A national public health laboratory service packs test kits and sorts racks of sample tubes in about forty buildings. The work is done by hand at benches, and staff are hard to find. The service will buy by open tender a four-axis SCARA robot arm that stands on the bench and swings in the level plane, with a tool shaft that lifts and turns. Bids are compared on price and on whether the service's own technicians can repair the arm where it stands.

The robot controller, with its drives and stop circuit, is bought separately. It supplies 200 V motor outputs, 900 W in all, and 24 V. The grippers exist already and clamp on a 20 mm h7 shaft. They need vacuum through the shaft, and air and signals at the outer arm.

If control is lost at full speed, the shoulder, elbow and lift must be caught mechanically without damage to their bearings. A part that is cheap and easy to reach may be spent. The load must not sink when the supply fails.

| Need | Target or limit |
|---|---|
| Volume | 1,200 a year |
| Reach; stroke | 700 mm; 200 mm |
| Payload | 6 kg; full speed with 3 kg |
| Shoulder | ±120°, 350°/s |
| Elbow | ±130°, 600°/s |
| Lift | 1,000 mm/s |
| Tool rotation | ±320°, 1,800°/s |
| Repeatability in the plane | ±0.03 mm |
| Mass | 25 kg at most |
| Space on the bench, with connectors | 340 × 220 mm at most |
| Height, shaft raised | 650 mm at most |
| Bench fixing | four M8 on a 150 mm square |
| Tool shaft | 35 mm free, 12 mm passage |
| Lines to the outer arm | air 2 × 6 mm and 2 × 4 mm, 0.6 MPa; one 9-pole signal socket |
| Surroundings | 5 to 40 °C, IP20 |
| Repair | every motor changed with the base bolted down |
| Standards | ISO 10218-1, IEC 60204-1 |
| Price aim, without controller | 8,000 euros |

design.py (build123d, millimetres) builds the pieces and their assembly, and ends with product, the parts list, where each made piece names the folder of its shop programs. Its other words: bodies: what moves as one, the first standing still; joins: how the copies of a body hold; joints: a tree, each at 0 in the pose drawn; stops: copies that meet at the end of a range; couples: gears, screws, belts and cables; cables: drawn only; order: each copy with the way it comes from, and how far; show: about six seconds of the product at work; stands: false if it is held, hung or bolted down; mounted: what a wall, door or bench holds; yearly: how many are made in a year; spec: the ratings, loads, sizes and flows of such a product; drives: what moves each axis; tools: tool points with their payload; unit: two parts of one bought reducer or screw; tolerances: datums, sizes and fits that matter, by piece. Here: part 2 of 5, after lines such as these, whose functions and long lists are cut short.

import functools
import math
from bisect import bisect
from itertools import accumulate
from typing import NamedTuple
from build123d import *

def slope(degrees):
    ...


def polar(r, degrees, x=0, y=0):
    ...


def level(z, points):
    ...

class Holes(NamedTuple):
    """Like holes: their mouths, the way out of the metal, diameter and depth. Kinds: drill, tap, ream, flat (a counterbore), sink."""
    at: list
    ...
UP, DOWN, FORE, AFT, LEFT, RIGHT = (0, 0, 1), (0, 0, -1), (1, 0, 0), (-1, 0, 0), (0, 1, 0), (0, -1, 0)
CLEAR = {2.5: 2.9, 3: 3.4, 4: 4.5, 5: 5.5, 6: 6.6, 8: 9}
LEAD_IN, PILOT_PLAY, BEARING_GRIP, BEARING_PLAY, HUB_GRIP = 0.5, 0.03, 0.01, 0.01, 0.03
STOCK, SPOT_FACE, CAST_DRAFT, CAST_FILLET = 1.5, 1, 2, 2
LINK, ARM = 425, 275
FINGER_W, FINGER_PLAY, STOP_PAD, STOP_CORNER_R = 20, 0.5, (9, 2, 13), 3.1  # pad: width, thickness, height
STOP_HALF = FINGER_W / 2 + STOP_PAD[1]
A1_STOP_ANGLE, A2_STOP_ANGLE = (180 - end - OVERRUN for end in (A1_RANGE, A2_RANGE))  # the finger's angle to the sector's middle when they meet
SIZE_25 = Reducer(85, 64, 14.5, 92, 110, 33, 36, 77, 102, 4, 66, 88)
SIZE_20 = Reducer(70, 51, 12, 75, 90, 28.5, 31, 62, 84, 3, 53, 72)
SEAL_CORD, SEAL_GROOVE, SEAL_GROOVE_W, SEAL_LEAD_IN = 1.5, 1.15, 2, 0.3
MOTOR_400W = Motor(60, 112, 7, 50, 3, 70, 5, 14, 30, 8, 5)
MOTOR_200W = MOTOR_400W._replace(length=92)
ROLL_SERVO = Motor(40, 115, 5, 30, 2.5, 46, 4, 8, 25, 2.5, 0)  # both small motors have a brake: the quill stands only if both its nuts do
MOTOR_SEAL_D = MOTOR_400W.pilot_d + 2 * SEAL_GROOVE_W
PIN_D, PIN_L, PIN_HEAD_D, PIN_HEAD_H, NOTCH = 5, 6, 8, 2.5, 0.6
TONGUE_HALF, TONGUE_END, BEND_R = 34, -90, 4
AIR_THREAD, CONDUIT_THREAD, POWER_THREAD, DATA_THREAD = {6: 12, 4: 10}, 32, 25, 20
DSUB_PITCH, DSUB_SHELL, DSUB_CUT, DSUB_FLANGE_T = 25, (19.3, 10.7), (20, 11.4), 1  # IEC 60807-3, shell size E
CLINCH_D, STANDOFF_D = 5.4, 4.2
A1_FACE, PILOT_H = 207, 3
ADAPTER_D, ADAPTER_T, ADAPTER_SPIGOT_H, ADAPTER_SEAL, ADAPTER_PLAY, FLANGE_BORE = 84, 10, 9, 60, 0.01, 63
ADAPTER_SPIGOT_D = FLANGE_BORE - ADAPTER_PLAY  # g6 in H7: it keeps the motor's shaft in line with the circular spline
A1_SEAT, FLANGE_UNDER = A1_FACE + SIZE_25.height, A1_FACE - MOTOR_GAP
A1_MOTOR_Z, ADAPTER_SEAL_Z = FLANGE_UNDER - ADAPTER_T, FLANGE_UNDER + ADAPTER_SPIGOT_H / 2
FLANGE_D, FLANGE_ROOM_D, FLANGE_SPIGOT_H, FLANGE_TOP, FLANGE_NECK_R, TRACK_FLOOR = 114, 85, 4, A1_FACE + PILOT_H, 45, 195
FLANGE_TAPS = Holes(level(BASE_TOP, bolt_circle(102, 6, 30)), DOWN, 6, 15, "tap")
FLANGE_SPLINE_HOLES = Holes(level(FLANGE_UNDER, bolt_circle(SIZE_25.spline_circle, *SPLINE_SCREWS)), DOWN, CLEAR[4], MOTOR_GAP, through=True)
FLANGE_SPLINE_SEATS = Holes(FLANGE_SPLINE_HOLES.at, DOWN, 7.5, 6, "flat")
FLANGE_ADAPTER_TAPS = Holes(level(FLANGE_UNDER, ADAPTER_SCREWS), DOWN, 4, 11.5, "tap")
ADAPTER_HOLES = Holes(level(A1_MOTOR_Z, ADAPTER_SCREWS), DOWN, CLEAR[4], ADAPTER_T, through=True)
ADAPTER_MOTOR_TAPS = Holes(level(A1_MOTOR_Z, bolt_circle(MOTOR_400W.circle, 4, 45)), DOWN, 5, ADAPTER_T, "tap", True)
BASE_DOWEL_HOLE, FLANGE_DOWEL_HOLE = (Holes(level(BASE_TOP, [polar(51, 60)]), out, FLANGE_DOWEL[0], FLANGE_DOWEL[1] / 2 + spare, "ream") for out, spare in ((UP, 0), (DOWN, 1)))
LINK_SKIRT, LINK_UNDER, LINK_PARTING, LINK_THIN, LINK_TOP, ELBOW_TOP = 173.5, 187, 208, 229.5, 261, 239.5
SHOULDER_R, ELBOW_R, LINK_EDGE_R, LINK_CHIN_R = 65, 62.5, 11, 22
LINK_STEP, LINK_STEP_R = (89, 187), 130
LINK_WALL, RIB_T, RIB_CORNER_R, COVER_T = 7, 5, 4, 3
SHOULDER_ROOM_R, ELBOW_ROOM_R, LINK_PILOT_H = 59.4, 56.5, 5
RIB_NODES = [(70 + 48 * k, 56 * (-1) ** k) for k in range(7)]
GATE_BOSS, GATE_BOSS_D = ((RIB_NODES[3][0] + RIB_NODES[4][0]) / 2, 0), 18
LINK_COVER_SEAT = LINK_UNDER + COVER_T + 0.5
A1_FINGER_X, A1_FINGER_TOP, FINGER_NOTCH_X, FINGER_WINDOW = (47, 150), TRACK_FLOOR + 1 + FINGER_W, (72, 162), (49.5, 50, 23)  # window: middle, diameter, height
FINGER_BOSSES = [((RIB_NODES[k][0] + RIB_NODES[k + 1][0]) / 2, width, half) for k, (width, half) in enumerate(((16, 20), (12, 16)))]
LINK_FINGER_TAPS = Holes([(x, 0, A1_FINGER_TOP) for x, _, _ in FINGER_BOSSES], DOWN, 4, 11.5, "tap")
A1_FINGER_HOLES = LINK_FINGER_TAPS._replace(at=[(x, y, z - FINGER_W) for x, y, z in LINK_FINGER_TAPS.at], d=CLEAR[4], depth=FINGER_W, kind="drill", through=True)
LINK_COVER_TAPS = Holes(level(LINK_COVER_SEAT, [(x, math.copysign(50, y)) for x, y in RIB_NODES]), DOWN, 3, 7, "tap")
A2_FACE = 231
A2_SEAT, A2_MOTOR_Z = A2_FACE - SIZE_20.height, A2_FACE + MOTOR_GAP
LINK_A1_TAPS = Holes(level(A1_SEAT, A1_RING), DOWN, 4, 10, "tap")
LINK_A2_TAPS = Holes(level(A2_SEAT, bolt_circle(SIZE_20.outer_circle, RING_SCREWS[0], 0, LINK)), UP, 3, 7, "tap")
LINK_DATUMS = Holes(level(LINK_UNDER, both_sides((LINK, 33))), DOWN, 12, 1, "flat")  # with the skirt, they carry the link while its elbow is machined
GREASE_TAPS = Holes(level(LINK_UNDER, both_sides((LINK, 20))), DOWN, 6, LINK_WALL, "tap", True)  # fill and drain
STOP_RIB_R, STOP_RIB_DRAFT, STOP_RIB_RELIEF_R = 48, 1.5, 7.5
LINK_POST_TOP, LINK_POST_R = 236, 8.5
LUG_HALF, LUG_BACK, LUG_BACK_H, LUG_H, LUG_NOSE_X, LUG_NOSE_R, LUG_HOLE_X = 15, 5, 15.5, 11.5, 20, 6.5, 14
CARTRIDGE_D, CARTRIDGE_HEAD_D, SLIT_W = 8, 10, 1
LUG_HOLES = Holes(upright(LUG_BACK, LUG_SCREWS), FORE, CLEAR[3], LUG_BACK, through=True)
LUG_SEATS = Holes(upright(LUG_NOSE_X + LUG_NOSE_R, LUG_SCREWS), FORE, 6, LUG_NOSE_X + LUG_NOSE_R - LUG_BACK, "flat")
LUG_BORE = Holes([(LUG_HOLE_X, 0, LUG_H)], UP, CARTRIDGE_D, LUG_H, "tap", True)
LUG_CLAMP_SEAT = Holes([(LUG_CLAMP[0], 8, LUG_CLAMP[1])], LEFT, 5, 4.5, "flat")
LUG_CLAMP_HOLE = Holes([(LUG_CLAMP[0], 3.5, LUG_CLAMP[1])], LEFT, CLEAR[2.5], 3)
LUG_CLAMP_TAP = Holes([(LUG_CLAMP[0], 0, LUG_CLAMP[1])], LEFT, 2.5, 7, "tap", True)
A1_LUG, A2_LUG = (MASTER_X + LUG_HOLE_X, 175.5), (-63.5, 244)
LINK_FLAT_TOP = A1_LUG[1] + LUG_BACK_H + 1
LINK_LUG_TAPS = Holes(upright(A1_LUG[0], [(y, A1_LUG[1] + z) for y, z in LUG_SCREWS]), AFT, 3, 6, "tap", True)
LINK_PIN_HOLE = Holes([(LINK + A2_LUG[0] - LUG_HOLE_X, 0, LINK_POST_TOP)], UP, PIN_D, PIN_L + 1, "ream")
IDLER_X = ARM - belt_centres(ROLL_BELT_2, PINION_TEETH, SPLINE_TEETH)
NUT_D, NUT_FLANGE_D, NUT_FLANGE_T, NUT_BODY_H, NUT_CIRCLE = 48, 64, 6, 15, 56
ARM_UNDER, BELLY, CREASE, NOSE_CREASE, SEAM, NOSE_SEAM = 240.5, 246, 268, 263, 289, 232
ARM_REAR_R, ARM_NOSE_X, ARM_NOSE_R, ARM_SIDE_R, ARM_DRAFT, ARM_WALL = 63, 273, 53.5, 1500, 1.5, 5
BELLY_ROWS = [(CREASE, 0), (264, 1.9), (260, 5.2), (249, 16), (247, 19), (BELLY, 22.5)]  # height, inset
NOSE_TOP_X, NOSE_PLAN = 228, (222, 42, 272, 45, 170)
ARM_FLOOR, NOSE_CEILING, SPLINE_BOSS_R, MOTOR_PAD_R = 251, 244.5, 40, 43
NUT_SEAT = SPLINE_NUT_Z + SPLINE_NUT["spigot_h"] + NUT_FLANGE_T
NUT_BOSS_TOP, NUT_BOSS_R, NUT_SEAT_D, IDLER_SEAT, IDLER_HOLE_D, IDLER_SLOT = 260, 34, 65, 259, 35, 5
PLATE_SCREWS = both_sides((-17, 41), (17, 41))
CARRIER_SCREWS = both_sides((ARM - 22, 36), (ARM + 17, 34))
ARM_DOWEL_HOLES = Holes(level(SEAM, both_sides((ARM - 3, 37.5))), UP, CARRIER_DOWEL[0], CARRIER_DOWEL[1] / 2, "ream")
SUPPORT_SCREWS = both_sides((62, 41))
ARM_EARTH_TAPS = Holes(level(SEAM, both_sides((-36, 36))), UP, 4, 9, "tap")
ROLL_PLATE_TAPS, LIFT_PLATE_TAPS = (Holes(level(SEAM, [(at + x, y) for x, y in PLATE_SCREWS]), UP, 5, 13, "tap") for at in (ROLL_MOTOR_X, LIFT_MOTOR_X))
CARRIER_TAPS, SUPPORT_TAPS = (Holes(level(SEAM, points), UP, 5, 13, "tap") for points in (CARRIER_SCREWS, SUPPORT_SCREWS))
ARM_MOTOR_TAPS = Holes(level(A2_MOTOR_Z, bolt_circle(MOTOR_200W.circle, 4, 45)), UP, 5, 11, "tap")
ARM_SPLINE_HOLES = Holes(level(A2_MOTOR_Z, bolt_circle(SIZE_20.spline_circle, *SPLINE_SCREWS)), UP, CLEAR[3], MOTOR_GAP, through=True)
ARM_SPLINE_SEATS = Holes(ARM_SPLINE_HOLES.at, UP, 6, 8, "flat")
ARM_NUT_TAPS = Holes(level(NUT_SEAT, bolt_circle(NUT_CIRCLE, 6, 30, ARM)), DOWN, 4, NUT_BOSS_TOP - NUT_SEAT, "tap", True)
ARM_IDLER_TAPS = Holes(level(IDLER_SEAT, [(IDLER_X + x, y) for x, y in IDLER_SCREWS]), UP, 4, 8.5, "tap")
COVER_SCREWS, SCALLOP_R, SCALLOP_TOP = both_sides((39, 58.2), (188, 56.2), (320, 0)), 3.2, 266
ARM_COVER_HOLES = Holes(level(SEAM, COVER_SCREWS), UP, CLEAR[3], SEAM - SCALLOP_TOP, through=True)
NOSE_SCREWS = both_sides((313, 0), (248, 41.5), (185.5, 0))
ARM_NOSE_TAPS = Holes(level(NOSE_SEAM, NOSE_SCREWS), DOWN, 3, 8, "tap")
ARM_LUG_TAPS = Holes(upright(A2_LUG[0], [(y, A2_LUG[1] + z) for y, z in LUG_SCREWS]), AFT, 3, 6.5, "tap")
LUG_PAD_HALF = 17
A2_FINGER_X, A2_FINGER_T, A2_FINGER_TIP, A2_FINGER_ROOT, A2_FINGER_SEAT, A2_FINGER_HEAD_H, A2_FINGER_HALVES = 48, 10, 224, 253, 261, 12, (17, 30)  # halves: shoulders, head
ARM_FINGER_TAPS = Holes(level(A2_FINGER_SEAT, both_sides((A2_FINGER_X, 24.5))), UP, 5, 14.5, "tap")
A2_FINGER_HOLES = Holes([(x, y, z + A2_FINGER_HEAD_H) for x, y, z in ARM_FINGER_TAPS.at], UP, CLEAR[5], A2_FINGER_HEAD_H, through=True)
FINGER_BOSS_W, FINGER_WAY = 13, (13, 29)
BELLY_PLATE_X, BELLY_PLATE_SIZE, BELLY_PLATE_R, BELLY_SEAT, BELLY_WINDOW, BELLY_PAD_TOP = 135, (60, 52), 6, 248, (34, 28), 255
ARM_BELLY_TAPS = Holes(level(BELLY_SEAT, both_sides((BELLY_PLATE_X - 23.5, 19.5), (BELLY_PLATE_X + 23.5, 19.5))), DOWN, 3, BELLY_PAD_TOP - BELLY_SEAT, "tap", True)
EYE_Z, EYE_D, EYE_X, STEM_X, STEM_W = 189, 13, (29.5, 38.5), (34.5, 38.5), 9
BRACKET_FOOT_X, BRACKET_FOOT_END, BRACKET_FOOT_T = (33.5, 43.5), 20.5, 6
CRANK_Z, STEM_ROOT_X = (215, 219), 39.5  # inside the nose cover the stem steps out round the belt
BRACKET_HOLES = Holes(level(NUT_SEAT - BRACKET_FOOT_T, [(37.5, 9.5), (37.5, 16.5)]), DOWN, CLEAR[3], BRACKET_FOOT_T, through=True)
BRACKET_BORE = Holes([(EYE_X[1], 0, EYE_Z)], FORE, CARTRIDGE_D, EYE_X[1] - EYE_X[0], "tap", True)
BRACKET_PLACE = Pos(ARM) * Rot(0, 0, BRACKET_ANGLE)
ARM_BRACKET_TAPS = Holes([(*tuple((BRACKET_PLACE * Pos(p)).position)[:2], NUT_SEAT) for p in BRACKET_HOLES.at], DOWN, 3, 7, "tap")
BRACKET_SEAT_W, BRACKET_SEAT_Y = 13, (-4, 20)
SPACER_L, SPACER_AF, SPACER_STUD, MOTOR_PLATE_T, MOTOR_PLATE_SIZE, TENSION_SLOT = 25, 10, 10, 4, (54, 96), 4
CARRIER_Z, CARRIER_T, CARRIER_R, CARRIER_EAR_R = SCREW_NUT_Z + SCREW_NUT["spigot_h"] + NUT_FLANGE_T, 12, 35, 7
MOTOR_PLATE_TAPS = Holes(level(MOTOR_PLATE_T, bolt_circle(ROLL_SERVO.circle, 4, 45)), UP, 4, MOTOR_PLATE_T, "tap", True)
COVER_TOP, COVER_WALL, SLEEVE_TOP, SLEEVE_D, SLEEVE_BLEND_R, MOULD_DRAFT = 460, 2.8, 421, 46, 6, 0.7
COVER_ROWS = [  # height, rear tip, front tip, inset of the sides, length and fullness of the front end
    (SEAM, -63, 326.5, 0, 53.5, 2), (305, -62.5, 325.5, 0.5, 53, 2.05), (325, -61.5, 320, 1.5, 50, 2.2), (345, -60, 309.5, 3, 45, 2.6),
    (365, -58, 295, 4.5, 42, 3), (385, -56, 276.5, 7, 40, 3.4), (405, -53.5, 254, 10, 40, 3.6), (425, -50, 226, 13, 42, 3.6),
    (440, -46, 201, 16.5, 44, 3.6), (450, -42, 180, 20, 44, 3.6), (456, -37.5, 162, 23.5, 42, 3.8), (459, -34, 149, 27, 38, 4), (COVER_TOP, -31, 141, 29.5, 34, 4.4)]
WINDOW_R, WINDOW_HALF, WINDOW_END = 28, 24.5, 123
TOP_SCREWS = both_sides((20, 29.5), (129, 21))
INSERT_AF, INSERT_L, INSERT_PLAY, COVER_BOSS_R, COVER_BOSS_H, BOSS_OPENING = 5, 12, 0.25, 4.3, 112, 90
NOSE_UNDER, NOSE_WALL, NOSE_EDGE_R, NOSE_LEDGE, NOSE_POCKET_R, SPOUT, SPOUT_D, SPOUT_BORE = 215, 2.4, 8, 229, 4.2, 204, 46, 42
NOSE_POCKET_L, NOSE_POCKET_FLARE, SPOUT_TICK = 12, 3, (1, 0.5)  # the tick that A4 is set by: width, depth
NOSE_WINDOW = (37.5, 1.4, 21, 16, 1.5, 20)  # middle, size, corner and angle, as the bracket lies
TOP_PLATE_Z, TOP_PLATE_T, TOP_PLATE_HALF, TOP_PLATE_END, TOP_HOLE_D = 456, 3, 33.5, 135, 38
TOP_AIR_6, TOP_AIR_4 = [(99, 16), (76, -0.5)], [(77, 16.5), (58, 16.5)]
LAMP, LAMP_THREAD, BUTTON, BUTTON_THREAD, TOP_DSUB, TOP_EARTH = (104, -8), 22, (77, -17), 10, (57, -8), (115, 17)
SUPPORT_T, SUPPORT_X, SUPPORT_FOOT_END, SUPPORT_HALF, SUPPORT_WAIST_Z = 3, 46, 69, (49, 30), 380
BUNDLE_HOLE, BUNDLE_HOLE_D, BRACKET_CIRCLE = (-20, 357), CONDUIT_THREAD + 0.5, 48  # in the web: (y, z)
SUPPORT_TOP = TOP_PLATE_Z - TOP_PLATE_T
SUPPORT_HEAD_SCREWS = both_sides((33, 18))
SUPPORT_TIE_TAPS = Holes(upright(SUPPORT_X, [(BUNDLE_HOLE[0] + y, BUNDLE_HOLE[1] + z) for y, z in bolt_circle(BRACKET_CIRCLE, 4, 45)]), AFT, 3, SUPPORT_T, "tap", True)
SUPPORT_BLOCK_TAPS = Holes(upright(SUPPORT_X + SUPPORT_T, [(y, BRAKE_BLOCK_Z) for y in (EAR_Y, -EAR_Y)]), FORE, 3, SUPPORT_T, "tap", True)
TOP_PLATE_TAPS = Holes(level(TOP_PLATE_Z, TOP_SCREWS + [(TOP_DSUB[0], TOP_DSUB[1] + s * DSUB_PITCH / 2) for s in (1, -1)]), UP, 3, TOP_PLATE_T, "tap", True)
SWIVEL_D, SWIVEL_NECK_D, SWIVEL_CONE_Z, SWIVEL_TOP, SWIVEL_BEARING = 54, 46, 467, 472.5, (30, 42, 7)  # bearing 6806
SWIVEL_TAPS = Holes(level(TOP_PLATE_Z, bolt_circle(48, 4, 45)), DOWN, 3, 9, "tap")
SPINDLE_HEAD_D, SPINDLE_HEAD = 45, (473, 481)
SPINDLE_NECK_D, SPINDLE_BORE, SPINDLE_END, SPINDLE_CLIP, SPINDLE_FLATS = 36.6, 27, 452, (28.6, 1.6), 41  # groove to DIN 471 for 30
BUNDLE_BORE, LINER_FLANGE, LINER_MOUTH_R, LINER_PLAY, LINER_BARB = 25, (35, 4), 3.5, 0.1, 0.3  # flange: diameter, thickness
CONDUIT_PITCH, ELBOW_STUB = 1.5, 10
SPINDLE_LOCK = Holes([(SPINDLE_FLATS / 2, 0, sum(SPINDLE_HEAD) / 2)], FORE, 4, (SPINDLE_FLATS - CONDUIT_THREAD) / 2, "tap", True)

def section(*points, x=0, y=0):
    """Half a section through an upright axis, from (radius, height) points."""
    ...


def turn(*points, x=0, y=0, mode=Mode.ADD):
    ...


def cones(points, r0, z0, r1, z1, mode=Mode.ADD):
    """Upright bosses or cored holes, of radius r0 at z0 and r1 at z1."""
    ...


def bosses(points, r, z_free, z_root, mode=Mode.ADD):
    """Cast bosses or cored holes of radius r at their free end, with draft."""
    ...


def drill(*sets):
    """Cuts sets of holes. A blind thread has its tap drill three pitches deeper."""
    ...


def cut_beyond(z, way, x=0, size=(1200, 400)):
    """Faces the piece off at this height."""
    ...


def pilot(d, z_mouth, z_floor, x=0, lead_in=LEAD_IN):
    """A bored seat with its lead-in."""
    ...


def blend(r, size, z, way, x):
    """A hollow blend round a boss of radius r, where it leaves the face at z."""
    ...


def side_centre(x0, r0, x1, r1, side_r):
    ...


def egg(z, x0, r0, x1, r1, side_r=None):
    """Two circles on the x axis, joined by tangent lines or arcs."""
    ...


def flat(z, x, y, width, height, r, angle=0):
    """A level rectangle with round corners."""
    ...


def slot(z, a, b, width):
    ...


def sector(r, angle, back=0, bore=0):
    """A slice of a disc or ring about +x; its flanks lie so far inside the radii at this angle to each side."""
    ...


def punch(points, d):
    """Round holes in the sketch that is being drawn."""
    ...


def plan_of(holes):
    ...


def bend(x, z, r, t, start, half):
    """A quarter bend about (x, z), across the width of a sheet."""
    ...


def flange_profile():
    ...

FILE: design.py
def flange_neck(spare=0):
    """What stands above the finger's track: the circular spline's seat and, behind it, the stop sector."""
    with BuildSketch() as outline:
        Circle(FLANGE_NECK_R)
        add(sector(FLANGE_D / 2 + spare, A1_STOP_ANGLE, STOP_HALF))
        fillet([v for v in outline.vertices() if abs(v.Y) > 1], STOP_CORNER_R)
    return Pos(0, 0, TRACK_FLOOR) * Rot(0, 0, 180) * outline.face()


def make_motor_flange():
    with BuildPart() as track:
        cones([(0, 0)], FLANGE_D, TRACK_FLOOR, FLANGE_D, FLANGE_TOP)
        extrude(flange_neck(0.3), FLANGE_TOP - TRACK_FLOOR, dir=UP, mode=Mode.SUBTRACT)
    with BuildPart() as flange:
        revolve(section(*flange_profile()), Axis.Z)
        add(track.part, mode=Mode.SUBTRACT)
        drill(FLANGE_TAPS, FLANGE_ADAPTER_TAPS, FLANGE_SPLINE_HOLES, FLANGE_SPLINE_SEATS, FLANGE_DOWEL_HOLE)
    return flange.part


def adapter_profile():
    r, c, spigot, end = ADAPTER_D / 2, LEAD_IN, ADAPTER_SPIGOT_D / 2, FLANGE_UNDER + ADAPTER_SPIGOT_H
    motor, groove = MOTOR_400W.pilot_d / 2, A1_MOTOR_Z + SEAL_GROOVE
    return [(MOTOR_SEAL_D / 2, A1_MOTOR_Z), (r - c, A1_MOTOR_Z), (r, A1_MOTOR_Z + c), (r, FLANGE_UNDER - c), (r - c, FLANGE_UNDER), (spigot, FLANGE_UNDER), (spigot, end - c), (spigot - c, end),
            (motor, end), (motor, groove + SEAL_LEAD_IN), (motor + SEAL_LEAD_IN, groove), (MOTOR_SEAL_D / 2, groove)]


ADAPTER_GROOVE_D, ADAPTER_GROOVE_Z = FLANGE_BORE - 2 * SEAL_GROOVE, (ADAPTER_SEAL_Z - SEAL_GROOVE_W / 2, ADAPTER_SEAL_Z + SEAL_GROOVE_W / 2)


def make_motor_adapter():
    r, (z0, z1) = ADAPTER_GROOVE_D / 2, ADAPTER_GROOVE_Z
    with BuildPart() as adapter:
        revolve(section(*adapter_profile()), Axis.Z)
        turn((r, z0), (r + 2, z0), (r + 2, z1), (r, z1), mode=Mode.SUBTRACT)
        drill(ADAPTER_HOLES, ADAPTER_MOTOR_TAPS)
    return adapter.part


def make_shoulder_stop_finger():
    """Square bar: it bends at the first boss, 35 mm from its pads."""
    tip, tail = A1_FINGER_X
    with BuildPart() as finger:
        with Locations((tip, 0, A1_FINGER_TOP)):
            Box(tail - tip, FINGER_W, FINGER_W, align=(Align.MIN, Align.CENTER, Align.MAX))
        drill(A1_FINGER_HOLES)
    return finger.part


# Inner link

def link_plan(z, inset=0):
    return egg(z, 0, SHOULDER_R - inset, LINK, ELBOW_R - inset)


def above_link(drop=0):
    """All that lies over the link's stepped back."""
    top, thin = LINK_TOP - drop, LINK_THIN - drop
    with BuildSketch(Plane.XZ) as side:
        with BuildLine():
            FilletPolyline((-80, top), (LINK_STEP[0] - drop / 6, top), (LINK_STEP[1] - drop / 6, thin), (LINK + 80, thin), radius=LINK_STEP_R)
            Polyline((LINK + 80, thin), (LINK + 80, 300), (-80, 300), (-80, top))
        make_face()
    return side.sketch


def link_waist(inset, shoulder_r, elbow_r):
    """The underside between the two joints."""
    with BuildSketch() as waist:
        add(link_plan(0, inset))
        punch([(0, 0)], 2 * shoulder_r)
        punch([(LINK, 0)], 2 * elbow_r)
    return waist.faces().sort_by(SortBy.AREA)[-1]


def rounded(face, r):
    with BuildSketch() as sketch:
        add(face)
        offset(amount=-r)
        offset(amount=r)
    return sketch.sketch.face()


@functools.cache
def link_outside():
    lean = slope(CAST_DRAFT)
    top, skirt, chin_x = ELBOW_TOP + STOCK, LINK_SKIRT - STOCK, LINK - 45
    chin_r = LINK + ELBOW_R - chin_x
    with BuildPart() as outside:
        extrude(link_plan(LINK_PARTING), LINK_TOP + 2 - LINK_PARTING, dir=UP, taper=CAST_DRAFT)
        extrude(above_link(), 80, both=True, mode=Mode.SUBTRACT)
        back = [edge for face in outside.faces() if face.normal_at().Z > 0.5 for edge in face.edges()]
        fillet([e for e in back if abs(e.center().Y) > 40 or not -30 < e.center().X < LINK + 30], LINK_EDGE_R)
        cones([(LINK, 0)], ELBOW_R, LINK_PARTING, ELBOW_R - (top - LINK_PARTING) * lean, top)
        blend(45, 9, LINK_THIN, 1, LINK - 16)
        bosses(plan_of(LINK_PIN_HOLE), LINK_POST_R, LINK_POST_TOP + STOCK, LINK_THIN - 2)
        extrude(link_plan(LINK_PARTING), LINK_PARTING - LINK_UNDER, dir=DOWN, taper=CAST_DRAFT)
        with BuildSketch(Plane.XZ):
            with BuildLine():
                chin = SagittaArc((chin_x + chin_r - LINK_CHIN_R, LINK_UNDER - 0.3), (chin_x + chin_r + 0.2, LINK_PARTING - 1), -5.2)
                Polyline(chin @ 1, (LINK + 90, LINK_PARTING - 1), (LINK + 90, LINK_UNDER - 0.3), chin @ 0)
            make_face()
        add(revolve(axis=Axis((chin_x, 0, 0), UP), revolution_arc=140, mode=Mode.PRIVATE).rotate(Axis((chin_x, 0, 0), UP), -70), mode=Mode.SUBTRACT)
        cones([(0, 0)], SHOULDER_R, LINK_PARTING, SHOULDER_R - (LINK_PARTING - skirt) * lean, skirt)
    return outside.part


def rib_pockets():
    """The triangles between the zigzag ribs."""
    with BuildSketch() as pockets:
        add(link_waist(LINK_WALL + 2, SHOULDER_R + 2.5, ELBOW_R - 0.5))
        for a, b in zip(RIB_NODES, RIB_NODES[1:]):
            add(slot(0, a, b, RIB_T), mode=Mode.SUBTRACT)
        for x, y in plan_of(LINK_COVER_TAPS):
            add(slot(0, (x, y), (x, 1.3 * y), 9), mode=Mode.SUBTRACT)
        for x, width, half in FINGER_BOSSES:
            add(slot(0, (x, -half), (x, half), width), mode=Mode.SUBTRACT)
        punch([GATE_BOSS], GATE_BOSS_D)
    return [rounded(face, RIB_CORNER_R) for face in pockets.faces() if face.area > 600]


def rib_core(pocket):
    with BuildPart() as core:
        extrude(Pos(0, 0, LINK_COVER_SEAT - 1) * pocket, LINK_TOP - LINK_COVER_SEAT, dir=UP, taper=0.75 * CAST_DRAFT)
        extrude(above_link(LINK_WALL), 80, both=True, mode=Mode.SUBTRACT)
        walls = {edge for face in core.faces() if abs(face.normal_at().Z) < 0.3 for edge in face.edges()}
        fillet([edge for face in core.faces() if face.normal_at().Z > 0.5 for edge in face.edges() if edge in walls], CAST_FILLET)
    return core.part


@functools.cache
def link_rooms():
    """The hollows that open downward, and the elbow's cup."""
    seat, pilot_r = A1_SEAT - STOCK, SIZE_25.outer_d / 2 - STOCK
    with BuildPart() as below:
        add([rib_core(pocket) for pocket in rib_pockets()])
        extrude(Pos(0, 0, LINK_COVER_SEAT) * link_cover_outline(-1), LINK_COVER_SEAT - LINK_UNDER + 1, dir=DOWN, taper=-2 * CAST_DRAFT)
        turn((0, LINK_SKIRT - 3), (SHOULDER_ROOM_R, LINK_SKIRT - 3), (SHOULDER_ROOM_R - 1.3, A1_SEAT - LINK_PILOT_H), (pilot_r, A1_SEAT - LINK_PILOT_H), (pilot_r - 0.2, seat),
             (42, seat), (41, LINK_TOP - LINK_WALL - 3), (38, LINK_TOP - LINK_WALL), (0, LINK_TOP - LINK_WALL))
    seat, pilot_r = A2_SEAT + STOCK, SIZE_20.outer_d / 2 - STOCK
    with BuildPart() as above:
        turn((0, ELBOW_TOP + 3), (ELBOW_ROOM_R + 0.1, ELBOW_TOP + 3), (ELBOW_ROOM_R - 1.1, A2_SEAT + LINK_PILOT_H + 3), (ELBOW_ROOM_R - 4, A2_SEAT + LINK_PILOT_H), (pilot_r, A2_SEAT + LINK_PILOT_H),
             (pilot_r - 0.2, seat), (34, seat), (30, LINK_UNDER + LINK_WALL), (0, LINK_UNDER + LINK_WALL), x=LINK)
        rib = Pos(LINK, 0, ELBOW_TOP + 4) * Rot(0, 0, 180) * rounded(sector(ELBOW_R, A2_STOP_ANGLE, STOP_HALF + 0.4, STOP_RIB_R), 1)
        extrude(rib, ELBOW_TOP + 5 - A2_SEAT - LINK_PILOT_H, dir=DOWN, taper=-STOP_RIB_DRAFT, mode=Mode.SUBTRACT)
        bosses([(LINK - SIZE_20.outer_circle / 2, 0)], STOP_RIB_RELIEF_R, A2_SEAT + LINK_PILOT_H, ELBOW_TOP + 3)  # room for the drill's chuck beside the rib
    return below.part, above.part


def finger_notch():
    """The notch's floor."""
    x0, x1 = FINGER_NOTCH_X
    return flat(A1_FINGER_TOP, (x0 + x1) / 2, 0, x1 - x0, FINGER_W + FINGER_PLAY, 8.5)

def make_inner_link():
    window_x, window_d, window_h = FINGER_WINDOW
    with BuildPart() as link:
        add(link_outside())
        add(link_rooms(), mode=Mode.SUBTRACT)
        cut_beyond(LINK_SKIRT, -1)
        pilot(SIZE_25.outer_d, A1_SEAT - LINK_PILOT_H, A1_SEAT)
        extrude(finger_notch(), A1_FINGER_TOP - LINK_UNDER, dir=DOWN, mode=Mode.SUBTRACT)
        cones([(window_x, 0)], window_d / 2, A1_FINGER_TOP + 1 - window_h, window_d / 2, A1_FINGER_TOP + 1, Mode.SUBTRACT)
        with Locations((A1_LUG[0], 0, LINK_FLAT_TOP)):
            Box(10, 60, 30, align=(Align.MAX, Align.CENTER, Align.MAX), mode=Mode.SUBTRACT)
        cut_beyond(ELBOW_TOP, 1, LINK, (150, 150))
        cones(plan_of(LINK_PIN_HOLE), 10, LINK_POST_TOP, 10, ELBOW_TOP + 2, Mode.SUBTRACT)
        pilot(SIZE_20.outer_d, A2_SEAT + LINK_PILOT_H, A2_SEAT, LINK)
        drill(LINK_A1_TAPS, LINK_A2_TAPS, LINK_FINGER_TAPS, LINK_COVER_TAPS, LINK_PIN_HOLE, LINK_LUG_TAPS, LINK_DATUMS, GREASE_TAPS)
    return link.part


def link_cover_outline(inset=0):
    return rounded(link_waist(LINK_WALL + inset, SHOULDER_R + 2 + inset, ELBOW_R - 1 + inset), 5 - inset)


LINK_COVER_HOLES = Holes(level(0, plan_of(LINK_COVER_TAPS)), DOWN, CLEAR[3], COVER_T, "sink", True)


def make_link_cover():
    with BuildPart() as cover:
        extrude(link_cover_outline(), COVER_T, dir=UP)
        drill(LINK_COVER_HOLES)
    return cover.part


# Mastering pieces

def lug_outline():
    with BuildSketch() as outline:
        Rectangle(LUG_BACK, 2 * LUG_HALF, align=(Align.MIN, Align.CENTER))
        with BuildLine():
            nose = CenterArc((LUG_NOSE_X, 0), LUG_NOSE_R, -62, 124)
            Polyline(nose @ 1, (LUG_BACK, LUG_HALF), (LUG_BACK, -LUG_HALF), nose @ 0)
        make_face()
    return outline.face()


def make_mastering_lug():
    with BuildPart() as lug:
        extrude(lug_outline(), LUG_BACK_H, dir=UP)
        with Locations((LUG_BACK, 0, LUG_H)):
            Box(30, 40, 10, align=(Align.MIN, Align.CENTER, Align.MIN), mode=Mode.SUBTRACT)
        with Locations((LUG_HOLE_X, 0, 0)):
            Box(20, SLIT_W, 40, align=(Align.MIN, Align.CENTER, Align.CENTER), mode=Mode.SUBTRACT)
        drill(LUG_BORE, LUG_SEATS, LUG_HOLES, LUG_CLAMP_SEAT, LUG_CLAMP_HOLE, LUG_CLAMP_TAP)
    return lug.part


def pin_profile():
    r, head = PIN_D / 2 + 0.015, PIN_HEAD_D / 2
    return [(0, -PIN_L), (r - 0.4, -PIN_L), (r, -PIN_L + 0.8), (r, 0), (head, 0), (head, PIN_HEAD_H - 1), (head - 1, PIN_HEAD_H), (0, PIN_HEAD_H)]


def vee(start, way, length, up):
    """The notch that a mastering cartridge's pin drops into."""
    with BuildSketch(Plane(start, x_dir=Vector(up).cross(Vector(way)), z_dir=way)) as notch:
        Polygon((0, -NOTCH), (NOTCH + 1, 1), (-NOTCH - 1, 1), align=None)
    extrude(notch.sketch, length, mode=Mode.SUBTRACT)


def make_notch_pin():
    with BuildPart() as pin:
        revolve(section(*pin_profile()), Axis.Z)
        vee((-PIN_HEAD_D, 0, PIN_HEAD_H), FORE, 2 * PIN_HEAD_D, UP)
    return pin.part


def bracket_outline():
    """Eye, stem and foot, in (y, z)."""
    with BuildSketch() as outline:
        with Locations((0, EYE_Z)):
            Circle(EYE_D / 2)
            Rectangle(STEM_W, NUT_SEAT - EYE_Z, align=(Align.CENTER, Align.MIN))
        with Locations((0, NUT_SEAT)):
            Rectangle(BRACKET_FOOT_END, BRACKET_FOOT_T, align=(Align.MIN, Align.MAX))
        fillet([v for v in outline.vertices() if abs(abs(v.X) - STEM_W / 2) < 0.01 and v.Y < NUT_SEAT - 1], 2.1)
    return outline.face()


BRACKET_STEPS = [  # the lowest and highest point of each length, and its faces
    (EYE_Z - EYE_D, EYE_Z + EYE_D / 2, *EYE_X), (EYE_Z + EYE_D / 2, CRANK_Z[0], *STEM_X), (*CRANK_Z, STEM_X[0], BRACKET_FOOT_X[1]),
    (CRANK_Z[1], NUT_SEAT - BRACKET_FOOT_T, STEM_ROOT_X, BRACKET_FOOT_X[1]), (NUT_SEAT - BRACKET_FOOT_T, NUT_SEAT + 1, *BRACKET_FOOT_X)]


def make_mastering_bracket():
    with BuildPart() as bracket:
        extrude(Plane.YZ.offset(EYE_X[0]) * bracket_outline(), BRACKET_FOOT_X[1] - EYE_X[0], dir=FORE)
        with BuildSketch(Plane.XZ):
            for z0, z1, x0, x1 in BRACKET_STEPS:
                with Locations((x0, z0)):
                    Rectangle(x1 - x0, z1 - z0, align=Align.MIN)
        extrude(amount=30, both=True, mode=Mode.INTERSECT)
        drill(BRACKET_BORE, BRACKET_HOLES)
    return bracket.part


# Outer arm chassis

def arm_plan(z, inset=0, rear=0):
    """The chassis' outline at this height; with rear, the part of it round the nose."""
    inset += (SEAM - z) * slope(ARM_DRAFT)
    cx, cy = side_centre(0, ARM_REAR_R, ARM_NOSE_X, ARM_NOSE_R, ARM_SIDE_R)
    return egg(z, rear, ARM_SIDE_R - inset - math.hypot(rear - cx, cy), ARM_NOSE_X, ARM_NOSE_R - inset, ARM_SIDE_R - inset)


def nose_plan(z, inset=0):
    x0, r0, x1, r1, side_r = NOSE_PLAN
    return egg(z, x0, r0 - inset, x1, r1 - inset, side_r - inset)


def boss_r(z):
    return ARM_REAR_R - (SEAM - z) * slope(ARM_DRAFT)


@functools.cache
def chassis_outside():
    top, under, nose = SEAM + STOCK, ARM_UNDER - STOCK, NOSE_SEAM - STOCK
    with BuildPart() as pocket:
        loft([nose_plan(nose - 1, 3.8), nose_plan(NOSE_CEILING - 2, 4.3), nose_plan(NOSE_CEILING, 6)], ruled=True)
        bosses(NOSE_SCREWS, 4.2, nose - 2, NOSE_CEILING + 1, Mode.SUBTRACT)
    with BuildPart() as outside:
        loft([arm_plan(top), *(arm_plan(*row) for row in BELLY_ROWS)], ruled=True)
        cones([(0, 0)], boss_r(under), under, boss_r(CREASE), CREASE)
        loft([arm_plan(CREASE, rear=NOSE_TOP_X), arm_plan(NOSE_CREASE, rear=NOSE_TOP_X), nose_plan(NOSE_SEAM), nose_plan(nose, 0.1)], ruled=True)
        blend(42, 5, BELLY, -1, 19.5)
        blend(33, 8, BELLY, -1, 211.5)
        bosses([(0, 0)], SPLINE_BOSS_R + STOCK, A2_FACE - PILOT_H - STOCK, under + 1)
        extrude(flat(under, A2_LUG[0] + 2.8, 0, 8, 2 * LUG_PAD_HALF, 1), top - under, dir=UP, taper=-1)
        add(pocket.part, mode=Mode.SUBTRACT)
        bosses(COVER_SCREWS, SCALLOP_R, SCALLOP_TOP, nose - 1, Mode.SUBTRACT)
        with BuildSketch(Plane.YZ.offset(COVER_SCREWS[-1][0])) as doorway:  # opens the front screw's pocket
            with BuildLine():
                arch = EllipticalCenterArc((0, NOSE_CREASE - 11), SCALLOP_R + 0.8, 10, start_angle=0, arc_size=180)
                Polyline(arch @ 1, (-SCALLOP_R - 1.6, nose - 1), (SCALLOP_R + 1.6, nose - 1), arch @ 0)
            make_face()
        extrude(doorway.sketch, 10, dir=FORE, mode=Mode.SUBTRACT)
        bosses([(0, 0)], SIZE_20.spline_d / 2 - STOCK - 0.2, A2_FACE - STOCK, A2_FACE - PILOT_H - 3, Mode.SUBTRACT)
    return outside.part


def idler_pads(z, width):
    points = plan_of(ARM_IDLER_TAPS)
    return [slot(z, a, b, width) for a, b in zip(points[:2], points[2:])]


def finger_bosses(z, width):
    return [slot(z, (x, math.copysign(20, y)), (x, y), width) for x, y, _ in ARM_FINGER_TAPS.at]


def finger_gap():
    """The floor of the gap between the finger's bosses."""
    return flat(A2_FINGER_ROOT - 0.5, A2_FINGER_X, 0, 30, 2 * A2_FINGER_HALVES[0] + FINGER_PLAY, 8.5)


@functools.cache
def chassis_room():
    """Floor, bosses and cored holes inside the chassis."""
    top = SEAM + STOCK + 1
    with BuildPart() as room:
        loft([arm_plan(top, ARM_WALL - 0.3), arm_plan(CREASE, ARM_WALL), arm_plan(264, ARM_WALL + 3), arm_plan(ARM_FLOOR, ARM_WALL + 16)], ruled=True)
        turn((0, ARM_FLOOR), (boss_r(ARM_FLOOR) - ARM_WALL - 5, ARM_FLOOR), (boss_r(ARM_FLOOR) - ARM_WALL - 2, ARM_FLOOR + 3), (boss_r(CREASE) - ARM_WALL - 1.5, CREASE + 6), (0, CREASE + 6))
        loft([arm_plan(CREASE + 4, ARM_WALL + 1.5, NOSE_TOP_X), arm_plan(NOSE_CREASE, ARM_WALL + 1.8, NOSE_TOP_X), nose_plan(ARM_FLOOR, 1)], ruled=True)
        bosses([(0, 0)], MOTOR_PAD_R - STOCK, A2_MOTOR_Z + STOCK, ARM_FLOOR + 1)
        bosses(plan_of(ROLL_PLATE_TAPS) + plan_of(LIFT_PLATE_TAPS) + CARRIER_SCREWS + SUPPORT_SCREWS, 5.5, top + 1, ARM_FLOOR - 1, Mode.SUBTRACT)
        for (x, y), reach in [(point, reach) for points, reach in ((CARRIER_SCREWS[2:], 6), (plan_of(ARM_DOWEL_HOLES), 0), (plan_of(ARM_EARTH_TAPS), -12)) for point in points]:
            extrude(slot(top + 1, (x, y), (x + reach, 1.35 * y), 10), top + 2 - ARM_FLOOR, dir=DOWN, taper=-CAST_DRAFT, mode=Mode.SUBTRACT)
        bosses(COVER_SCREWS, 6.8, top + 1, ARM_FLOOR - 1, Mode.SUBTRACT)
        bosses([(ARM, 0)], NUT_BOSS_R, NUT_BOSS_TOP, ARM_FLOOR - 1, Mode.SUBTRACT)
        extrude([slot(NUT_BOSS_TOP - 1, (x, y), (x + 7, 0.7 * y), 9) for x, y in CARRIER_SCREWS[:2]], NUT_BOSS_TOP - ARM_FLOOR, dir=DOWN, taper=-CAST_DRAFT, mode=Mode.SUBTRACT)
        extrude(idler_pads(IDLER_SEAT + STOCK, 12), IDLER_SEAT + STOCK + 1 - ARM_FLOOR, dir=DOWN, taper=-CAST_DRAFT, mode=Mode.SUBTRACT)
        extrude(finger_bosses(A2_FINGER_SEAT + STOCK, FINGER_BOSS_W), A2_FINGER_SEAT + STOCK + 1 - ARM_FLOOR, dir=DOWN, taper=-CAST_DRAFT, mode=Mode.SUBTRACT)
        extrude(flat(ARM_UNDER - STOCK - 1, A2_FINGER_X + 0.5, 0, *FINGER_WAY, 3), A2_FINGER_SEAT + 2 * STOCK + 2 - ARM_UNDER, dir=UP, taper=-CAST_DRAFT)
        bosses(plan_of(ARM_BRACKET_TAPS), 4.5, NUT_BOSS_TOP - 2, ARM_FLOOR - 1, Mode.SUBTRACT)
        extrude(flat(BELLY_PAD_TOP, BELLY_PLATE_X, 0, *BELLY_PLATE_SIZE, BELLY_PLATE_R), BELLY_PAD_TOP - ARM_FLOOR + 1, dir=DOWN, taper=-15, mode=Mode.SUBTRACT)
        extrude(flat(BELLY - 1, BELLY_PLATE_X, 0, *BELLY_WINDOW, 5), BELLY_PAD_TOP - BELLY + 2, dir=UP, taper=-CAST_DRAFT)
        bosses([(ARM, 0)], NUT_D / 2 - STOCK - 0.6, NOSE_CEILING - 1, NUT_BOSS_TOP + 1)
        extrude(slot(NOSE_CEILING - 1, (IDLER_X - IDLER_SLOT / 2, 0), (IDLER_X + IDLER_SLOT / 2, 0), IDLER_HOLE_D), NUT_BOSS_TOP + 3 - NOSE_CEILING, dir=UP, taper=-CAST_DRAFT)
    return room.part


def bracket_seat():
    x = sum(BRACKET_FOOT_X) / 2
    return BRACKET_PLACE * slot(0, (x, BRACKET_SEAT_Y[0]), (x, BRACKET_SEAT_Y[1]), BRACKET_SEAT_W)


def belly_outline(play=0):
    return flat(0, BELLY_PLATE_X, 0, *(size + 2 * play for size in BELLY_PLATE_SIZE), BELLY_PLATE_R + play)


def make_chassis():
    with BuildPart() as chassis:
        add(chassis_outside())
        add(chassis_room(), mode=Mode.SUBTRACT)
        cut_beyond(SEAM, 1)
        cones([(0, 0)], MOTOR_PAD_R, A2_MOTOR_Z, MOTOR_PAD_R, SEAM, Mode.SUBTRACT)
        cones([(0, 0)], MOTOR_SEAL_D / 2, A2_MOTOR_Z - SEAL_GROOVE, MOTOR_SEAL_D / 2, A2_MOTOR_Z, Mode.SUBTRACT)
        pilot(MOTOR_200W.pilot_d, A2_MOTOR_Z - SEAL_GROOVE, A2_FACE - 3, lead_in=SEAL_LEAD_IN)
        extrude(idler_pads(IDLER_SEAT, 16), SEAM - IDLER_SEAT, dir=UP, mode=Mode.SUBTRACT)
        extrude(finger_bosses(A2_FINGER_SEAT, 16), SEAM - A2_FINGER_SEAT, dir=UP, mode=Mode.SUBTRACT)
        extrude(finger_gap(), SEAM - A2_FINGER_ROOT, dir=UP, mode=Mode.SUBTRACT)
        cut_beyond(A2_FACE - PILOT_H, -1, 0, (150, 150))
        turn((SPLINE_BOSS_R, A2_FACE - 5), (ARM_REAR_R + 8, A2_FACE - 5), (ARM_REAR_R + 8, ARM_UNDER), (SPLINE_BOSS_R, ARM_UNDER), mode=Mode.SUBTRACT)
        pilot(SIZE_20.spline_d, A2_FACE - PILOT_H, A2_FACE)
        cut_beyond(NOSE_SEAM, -1, ARM, (240, 150))
        cones([(ARM, 0)], NUT_SEAT_D / 2, NOSE_SEAM, NUT_SEAT_D / 2, NUT_SEAT, Mode.SUBTRACT)
        pilot(NUT_D, NUT_SEAT, NUT_BOSS_TOP + 1, ARM)
        extrude(Pos(0, 0, NOSE_SEAM) * bracket_seat(), NUT_SEAT - NOSE_SEAM, dir=UP, mode=Mode.SUBTRACT)
        extrude(Pos(0, 0, BELLY - 3) * belly_outline(0.3), BELLY_SEAT - BELLY + 3, dir=UP, mode=Mode.SUBTRACT)
        with Locations((A2_LUG[0], 0, SEAM)):
            Box(10, 60, 120, align=(Align.MAX, Align.CENTER, Align.CENTER), mode=Mode.SUBTRACT)
        drill(ROLL_PLATE_TAPS, LIFT_PLATE_TAPS, CARRIER_TAPS, SUPPORT_TAPS, ARM_COVER_HOLES, ARM_MOTOR_TAPS, ARM_SPLINE_HOLES, ARM_SPLINE_SEATS, ARM_IDLER_TAPS)
        drill(ARM_DOWEL_HOLES, ARM_NUT_TAPS, ARM_NOSE_TAPS, ARM_BELLY_TAPS, ARM_BRACKET_TAPS, ARM_LUG_TAPS, ARM_EARTH_TAPS, ARM_FINGER_TAPS)
    return chassis.part


def elbow_finger_outline():
    """Finger, shoulders and head, in (y, z)."""
    (shoulder, head), neck, top = A2_FINGER_HALVES, FINGER_W / 2, A2_FINGER_SEAT + A2_FINGER_HEAD_H
    with BuildSketch() as outline:
        Polygon((0, A2_FINGER_TIP), (neck, A2_FINGER_TIP), (neck, A2_FINGER_ROOT), (shoulder, A2_FINGER_ROOT), (shoulder, A2_FINGER_SEAT), (head, A2_FINGER_SEAT), (head, top), (0, top), align=None)
        mirror(about=Plane.YZ)
        fillet([v for v in outline.vertices() if abs(v.Y - A2_FINGER_ROOT) < 0.01], 2)
    return outline.face()


def make_elbow_stop_finger():
    """It bends under its shoulders, 22 mm from its pads."""
    with BuildPart() as finger:
        extrude(Plane.YZ.offset(A2_FINGER_X - A2_FINGER_T / 2) * elbow_finger_outline(), A2_FINGER_T, dir=FORE)
        drill(A2_FINGER_HOLES)
    return finger.part


BELLY_HOLES = Holes(level(0, plan_of(ARM_BELLY_TAPS)), DOWN, CLEAR[3], COVER_T, "sink", True)


def make_belly_plate():
    with BuildPart() as plate:
        extrude(belly_outline(), COVER_T, dir=UP)
        drill(BELLY_HOLES)
    return plate.part


# Covers

def eased(rows, count):
    """Rows at even steps, on curves that pass through the given ones and never overshoot them."""
    steps = [math.dist(a[:4], b[:4]) for a, b in zip(rows, rows[1:])]
    rates = [[(v - u) / h for u, v in zip(a, b)] for a, b, h in zip(rows, rows[1:], steps)]
    slopes = [rates[0], *([2 * p * q / (p + q) if p * q > 0 else 0 for p, q in zip(a, b)] for a, b in zip(rates, rates[1:])), rates[-1]]
    ends, out = [0, *accumulate(steps)], []
    for i in range(count):
        s = i * ends[-1] / (count - 1)
        k = min(bisect(ends, s) - 1, len(steps) - 1)
        t, h = (s - ends[k]) / steps[k], steps[k]
        out.append([(1 + 2 * t) * (1 - t) ** 2 * a + t * (1 - t) ** 2 * h * p + t * t * (3 - 2 * t) * b + t * t * (t - 1) * h * q
                    for a, b, p, q in zip(rows[k], rows[k + 1], slopes[k], slopes[k + 1])])
    return out


def cover_ring(z, rear, front, inset, length, full):
    """Points round the cover at one height: a round back, bowed sides and a front that grows squarer as it rises."""
    cx, cy = side_centre(0, ARM_REAR_R, ARM_NOSE_X, ARM_NOSE_R, ARM_SIDE_R)
    x1, side_r = front - length, ARM_SIDE_R - inset
    half = [(-rear * c, (ARM_REAR_R - inset) * s) for c, s in (polar(1, a) for a in (180, 160, 140, 120, 100))]
    half += [(x, cy + math.sqrt(side_r ** 2 - (x - cx) ** 2)) for x in (x1 * f for f in (0.08, 0.28, 0.5, 0.72, 0.9))]
    for c, s in (polar(1, a) for a in (80, 64, 50, 38, 26, 13, 0)):
        k = (c ** full + s ** full) ** (-1 / full)
        half.append((x1 + length * k * c, (side_r - math.hypot(x1 - cx, cy)) * k * s))
    return [Vector(x, y, z) for x, y in half] + [Vector(x, -y, z) for x, y in half[-2:0:-1]]


def cover_skin(wall=0):
    """The cover's outer body, or with a wall the room inside it, which runs 1 past the seam."""
    rings = [cover_ring(*row) for row in eased(COVER_ROWS, 22)]
    spans = [0, *accumulate((b - a).length for a, b in zip(rings[8], rings[8][1:] + rings[8][:1]))]

    def inward(i, j):
        if i == len(rings) - 1:
            return Vector(0, 0, -wall)
        p = rings[i][j]
        around = (rings[i][(j + 1) % len(rings[i])] - p).normalized() + (p - rings[i][j - 1]).normalized()
        step = (rings[i + 1][j] - rings[max(i - 1, 0)][j]).cross(around).normalized() * -wall
        return Vector(step.X, step.Y, -1) if i == 0 else step

    if wall:
        rings = [[p + inward(i, j) for j, p in enumerate(ring)] for i, ring in enumerate(rings)]
    return Solid.make_loft([Wire([Edge.make_spline(ring, periodic=True, parameters=spans)]) for ring in rings])


def cover_window(z, grow=0):
    with BuildSketch(Plane.XY.offset(z)) as window:
        Circle(WINDOW_R + grow)
        RectangleRounded(WINDOW_END + grow, 2 * (WINDOW_HALF + grow), 4 + grow, align=(Align.MIN, Align.CENTER))
    return window.sketch.face()


def sleeve_root(body):
    return body.faces().filter_by(GeomType.CONE)[0].edges().filter_by(GeomType.BSPLINE)


@functools.cache
def cover_outside():
    root = SLEEVE_TOP - 80
    with BuildPart() as outside:
        add(cover_skin())
        cones([(ARM, 0)], SLEEVE_D / 2, SLEEVE_TOP, SLEEVE_D / 2 + (SLEEVE_TOP - root) * slope(MOULD_DRAFT), root)
        fillet(sleeve_root(outside), SLEEVE_BLEND_R)
    return outside.part


def insert_place(x, y):
    """On the seam, with its x toward the wall."""
    return Pos(x, y, SEAM) * Rot(0, 0, math.copysign(90, y) if y else 0)


def cover_boss():
    """Holds its insert by all six flats, and runs up until the leaning wall takes it in; a web of steel in the slit carries its long core."""
    with BuildPart() as boss:
        extrude(slot(0, (0, 0), (8, 0), 2 * COVER_BOSS_R), COVER_BOSS_H, dir=UP, taper=-0.5)
        with BuildSketch():
            RegularPolygon((INSERT_AF + INSERT_PLAY) / 2, 6, major_radius=False)
            Polygon((-0.5, 0), polar(10, 180 - BOSS_OPENING / 2, -0.5), polar(10, 180 + BOSS_OPENING / 2, -0.5), align=None)
        extrude(amount=COVER_BOSS_H, taper=0.5, mode=Mode.SUBTRACT)
    return boss.part


@functools.cache
def cover_room():
    bore, root = SLEEVE_D / 2 - COVER_WALL + 0.3, SLEEVE_TOP - 85
    with BuildPart() as room:
        add(cover_skin(COVER_WALL))
        cones([(ARM, 0)], bore, SLEEVE_TOP + 1, bore + (SLEEVE_TOP - root) * slope(MOULD_DRAFT), root)
        fillet(sleeve_root(room), SLEEVE_BLEND_R + COVER_WALL)
        add([insert_place(*point) * cover_boss() for point in COVER_SCREWS], mode=Mode.SUBTRACT)
        cones(TOP_SCREWS, 3.8, TOP_PLATE_Z, 4, COVER_TOP, Mode.SUBTRACT)
        extrude(cover_window(COVER_TOP + 1), COVER_TOP + 2 - TOP_PLATE_Z, dir=DOWN, taper=-1)
        cones(TOP_SCREWS, CLEAR[3] / 2, COVER_TOP + 1, CLEAR[3] / 2 + 0.1, TOP_PLATE_Z - 1)
    return room.part


def make_arm_cover():
    with BuildPart() as cover:
        add(cover_outside())
        add(cover_room(), mode=Mode.SUBTRACT)
    return cover.part


def nose_pockets(z, grow, depth, taper):
    """The screws' pockets flare toward the outside."""
    plan = egg(z, 0, NOSE_POCKET_R + grow, NOSE_POCKET_L, NOSE_POCKET_R + NOSE_POCKET_FLARE + grow)
    for x, y in NOSE_SCREWS:
        outward = math.copysign(90, y) if y else 0 if x > ARM else 180
        extrude(Pos(x, y) * Rot(0, 0, outward) * plan, depth, dir=DOWN, taper=-taper, mode=Mode.SUBTRACT)


def nose_bowl(wall):
    lean = 3 / (NOSE_SEAM - NOSE_UNDER)
    above = 1 if wall else 0
    with BuildPart() as bowl:
        loft([nose_plan(NOSE_SEAM + above, wall - above * lean), nose_plan(NOSE_UNDER + wall, wall + 3 - wall * lean)], ruled=True)
        fillet(bowl.edges().group_by(Axis.Z)[0], NOSE_EDGE_R - wall)
    return bowl.part


@functools.cache
def nose_outside():
    with BuildPart() as outside:
        add(nose_bowl(0))
        cones([(ARM, 0)], SPOUT_D / 2, SPOUT, SPOUT_D / 2 + 0.25, NOSE_UNDER + 1)
        fillet([e for e in outside.edges().filter_by(GeomType.CIRCLE) if abs(e.center().Z - NOSE_UNDER) < 0.01 and e.radius < SPOUT_D / 2 + 1], 3)
        cones([(ARM, 0)], SPOUT_BORE / 2, SPOUT - 1, SPOUT_BORE / 2 - 0.2, NOSE_UNDER + NOSE_WALL + 1, Mode.SUBTRACT)
        nose_pockets(NOSE_LEDGE, 0, 20, 1)
        width, depth = SPOUT_TICK
        tick = flat(NOSE_UNDER - 3, ARM + SPOUT_D / 2, 0, 2 * depth, width, 0.3)
        extrude(tick, NOSE_UNDER - 2 - SPOUT, dir=DOWN, taper=-MOULD_DRAFT, mode=Mode.SUBTRACT)
    return outside.part


@functools.cache
def nose_room():
    with BuildPart() as room:
        add(nose_bowl(NOSE_WALL))
        nose_pockets(NOSE_SEAM + 2, 1.8, 25, 1)
        cones(NOSE_SCREWS, CLEAR[3] / 2, NOSE_LEDGE - 1, CLEAR[3] / 2 + 0.1, NOSE_SEAM + 1)
        extrude(BRACKET_PLACE * flat(NOSE_UNDER - 1, *NOSE_WINDOW), NOSE_WALL + 4, dir=UP, taper=-1)
    return room.part


def make_nose_cover():
    with BuildPart() as cover:
        add(nose_outside())
        add(nose_room(), mode=Mode.SUBTRACT)
    return cover.part

# Top plate, support and swivel

def top_blank():
    with BuildSketch() as blank:
        with Locations((-WINDOW_R - 4, 0)):
            Rectangle(TOP_PLATE_END + WINDOW_R + 4, 2 * TOP_PLATE_HALF, align=(Align.MIN, Align.CENTER))
        fillet(blank.vertices().group_by(Axis.X)[0], TOP_PLATE_HALF - 1)
        fillet(blank.vertices().group_by(Axis.X)[-1], 12)
        punch([(0, 0)], TOP_HOLE_D)
        punch(plan_of(SWIVEL_TAPS), CLEAR[3])
        punch(SUPPORT_HEAD_SCREWS + [TOP_EARTH], CLEAR[4])
        punch(TOP_AIR_6, AIR_THREAD[6] + 0.3)
        punch(TOP_AIR_4, AIR_THREAD[4] + 0.3)
        punch([LAMP], LAMP_THREAD + 0.3)
        punch([BUTTON], BUTTON_THREAD + 0.3)
        with Locations(TOP_DSUB):
            RectangleRounded(*DSUB_CUT, 2, rotation=90, mode=Mode.SUBTRACT)
    return blank.face()


def make_top_plate():
    with BuildPart() as plate:
        extrude(Pos(0, 0, TOP_PLATE_Z) * top_blank(), TOP_PLATE_T, dir=DOWN)
        drill(TOP_PLATE_TAPS)
    return plate.part


def support_faces():
    """Foot and head in (x, y), web in (y, z), each up to its bends."""
    wide, narrow = SUPPORT_HALF
    z0, z1, x0, x1 = SEAM + SUPPORT_T + BEND_R, SUPPORT_TOP - SUPPORT_T - BEND_R, SUPPORT_X + SUPPORT_T + BEND_R, SUPPORT_X - BEND_R
    with BuildSketch() as foot:
        with Locations((x0, 0)):
            Rectangle(SUPPORT_FOOT_END - x0, 2 * wide, align=(Align.MIN, Align.CENTER))
        fillet(foot.vertices().group_by(Axis.X)[-1], 3)
        punch(SUPPORT_SCREWS, CLEAR[5])
    with BuildSketch() as web:
        Polygon((-wide, z0), (wide, z0), (wide, SUPPORT_WAIST_Z), (narrow, z1 - 10), (narrow, z1), (-narrow, z1), (-narrow, z1 - 10), (-wide, SUPPORT_WAIST_Z), align=None)
        punch([BUNDLE_HOLE], BUNDLE_HOLE_D)
    with BuildSketch() as head:
        with Locations((x1, 0)):
            Rectangle(x1 + narrow, 2 * narrow, align=(Align.MAX, Align.CENTER))
        fillet(head.vertices().group_by(Axis.X)[0], narrow - 1)
        punch([(0, 0)], TOP_HOLE_D)
        punch(plan_of(SWIVEL_TAPS), CLEAR[3])
        punch(SUPPORT_HEAD_SCREWS, CLINCH_D)
        with Locations(*TOP_SCREWS[:2]):
            Circle(3.5, mode=Mode.SUBTRACT)
    return foot.face(), web.face(), head.face()


def make_top_plate_support():
    foot, web, head = support_faces()
    with BuildPart() as support:
        extrude(Pos(0, 0, SEAM) * foot, SUPPORT_T, dir=UP)
        bend(SUPPORT_X + SUPPORT_T + BEND_R, SEAM + SUPPORT_T + BEND_R, BEND_R, SUPPORT_T, 180, SUPPORT_HALF[0])
        extrude(Plane.YZ.offset(SUPPORT_X) * web, SUPPORT_T, dir=FORE)
        bend(SUPPORT_X - BEND_R, SUPPORT_TOP - SUPPORT_T - BEND_R, BEND_R, SUPPORT_T, 0, SUPPORT_HALF[1])
        extrude(Pos(0, 0, SUPPORT_TOP) * head, SUPPORT_T, dir=DOWN)
        drill(SUPPORT_BLOCK_TAPS, SUPPORT_TIE_TAPS)
    return support.part


SWIVEL_LIP = TOP_PLATE_Z + SWIVEL_BEARING[2] + 0.1


def swivel_profile():
    r, bore = SWIVEL_D / 2, (SWIVEL_BEARING[1] - BEARING_GRIP) / 2
    return [(bore + LEAD_IN, TOP_PLATE_Z), (r, TOP_PLATE_Z), (r, SWIVEL_CONE_Z), (SWIVEL_NECK_D / 2, SWIVEL_TOP), (TOP_HOLE_D / 2, SWIVEL_TOP),
            (TOP_HOLE_D / 2, SWIVEL_LIP), (bore, SWIVEL_LIP), (bore, TOP_PLATE_Z + LEAD_IN)]


def make_swivel_housing():
    with BuildPart() as housing:
        revolve(section(*swivel_profile()), Axis.Z)
        drill(SWIVEL_TAPS)
    return housing.part


SPINDLE_THREAD_END = SPINDLE_HEAD[1] - ELBOW_STUB - CONDUIT_PITCH
SPINDLE_LEDGE = SPINDLE_THREAD_END - 2 * CONDUIT_PITCH


def spindle_profile(thread_d=CONDUIT_THREAD):
    seat, neck, head, bore, core, c = SWIVEL_BEARING[0] / 2, SPINDLE_NECK_D / 2, SPINDLE_HEAD_D / 2, SPINDLE_BORE / 2, (CONDUIT_THREAD - CONDUIT_PITCH) / 2, LEAD_IN
    (z0, z1), shoulder = SPINDLE_HEAD, SWIVEL_LIP - 0.1
    return [(bore + c, SPINDLE_END), (seat - c, SPINDLE_END), (seat, SPINDLE_END + c), (seat, shoulder), (seat + 1.5, shoulder), (seat + 1.5, shoulder + 0.5), (neck, shoulder + 2), (neck, z0),
            (head - c, z0), (head, z0 + c), (head, z1 - c), (head - c, z1), (CONDUIT_THREAD / 2 + c, z1), (thread_d / 2, z1 - c - (CONDUIT_THREAD - thread_d) / 2), (thread_d / 2, SPINDLE_THREAD_END),
            *[(core, SPINDLE_THREAD_END)] * (thread_d > 2 * core), (core, SPINDLE_LEDGE), (bore, SPINDLE_LEDGE), (bore, SPINDLE_END + 2 * c)]


def make_swivel_spindle():
    d, width = SPINDLE_CLIP
    with BuildPart() as spindle:
        revolve(section(*spindle_profile()), Axis.Z)
        turn((d / 2, TOP_PLATE_Z - width), (d / 2 + 2, TOP_PLATE_Z - width), (d / 2 + 2, TOP_PLATE_Z), (d / 2, TOP_PLATE_Z), mode=Mode.SUBTRACT)
        with Locations((0, 0, SPINDLE_END)):
            Box(SPINDLE_FLATS, 2 * SPINDLE_HEAD_D, 2 * SPINDLE_HEAD_D, mode=Mode.INTERSECT)
        drill(SPINDLE_LOCK)
    return spindle.part


LINER_WAIST_D, LINER_WAIST_Z = SPINDLE_BORE - LINER_PLAY, (SPINDLE_END, SPINDLE_LEDGE + LINER_PLAY)
LINER_END, LINER_TOP = SPINDLE_END - LINER_FLANGE[1], SPINDLE_HEAD[1] - ELBOW_STUB - 0.5


def liner_profile():
    bore, barb, flange, mouth = BUNDLE_BORE / 2, SPINDLE_BORE / 2 + LINER_BARB, LINER_FLANGE[0] / 2, LINER_MOUTH_R
    return [(bore + mouth, LINER_END), (flange, LINER_END), (flange, SPINDLE_END), (barb, SPINDLE_END), (barb, LINER_WAIST_Z[1] + 1), (barb - 2 * LINER_BARB, LINER_TOP),
            (bore + 0.3, LINER_TOP), (bore, LINER_TOP - 1), (bore, LINER_END + mouth)]


def make_swivel_liner():
    """Snaps into the spindle from below; the bundle turns on its acetal bore and rounded mouth, and touches no steel."""
    r, (z0, z1) = LINER_WAIST_D / 2, LINER_WAIST_Z
    with BuildPart() as liner:
        revolve(section((BUNDLE_BORE / 2, LINER_END), *liner_profile()[1:-1]), Axis.Z)
        turn((r, z0), (r + 2, z0), (r + 2, z1), (r, z1), mode=Mode.SUBTRACT)
        fillet(liner.edges().group_by(Axis.Z)[0].sort_by(SortBy.RADIUS)[0], LINER_MOUTH_R)
    return liner.part


# Lift and roll drives

def motor_blank():
    with BuildSketch() as blank:
        RectangleRounded(*MOTOR_PLATE_SIZE, 5)
        Circle(ROLL_SERVO.pilot_d / 2 + 0.15, mode=Mode.SUBTRACT)
        with Locations(*PLATE_SCREWS):
            SlotCenterToCenter(TENSION_SLOT, CLEAR[5], mode=Mode.SUBTRACT)
    return blank.face()


def make_motor_plate():
    with BuildPart() as plate:
        extrude(motor_blank(), MOTOR_PLATE_T, dir=UP)
        drill(MOTOR_PLATE_TAPS)
    return plate.part


def carrier_outline():
    with BuildSketch() as outline:
        Polygon(*(CARRIER_SCREWS[k] for k in (0, 1, 3, 2)), align=None)
        offset(amount=CARRIER_EAR_R)
        with Locations((ARM, 0)):
            Circle(CARRIER_R)
        offset(amount=10.5)
        offset(amount=-10.5)
    return outline.face()
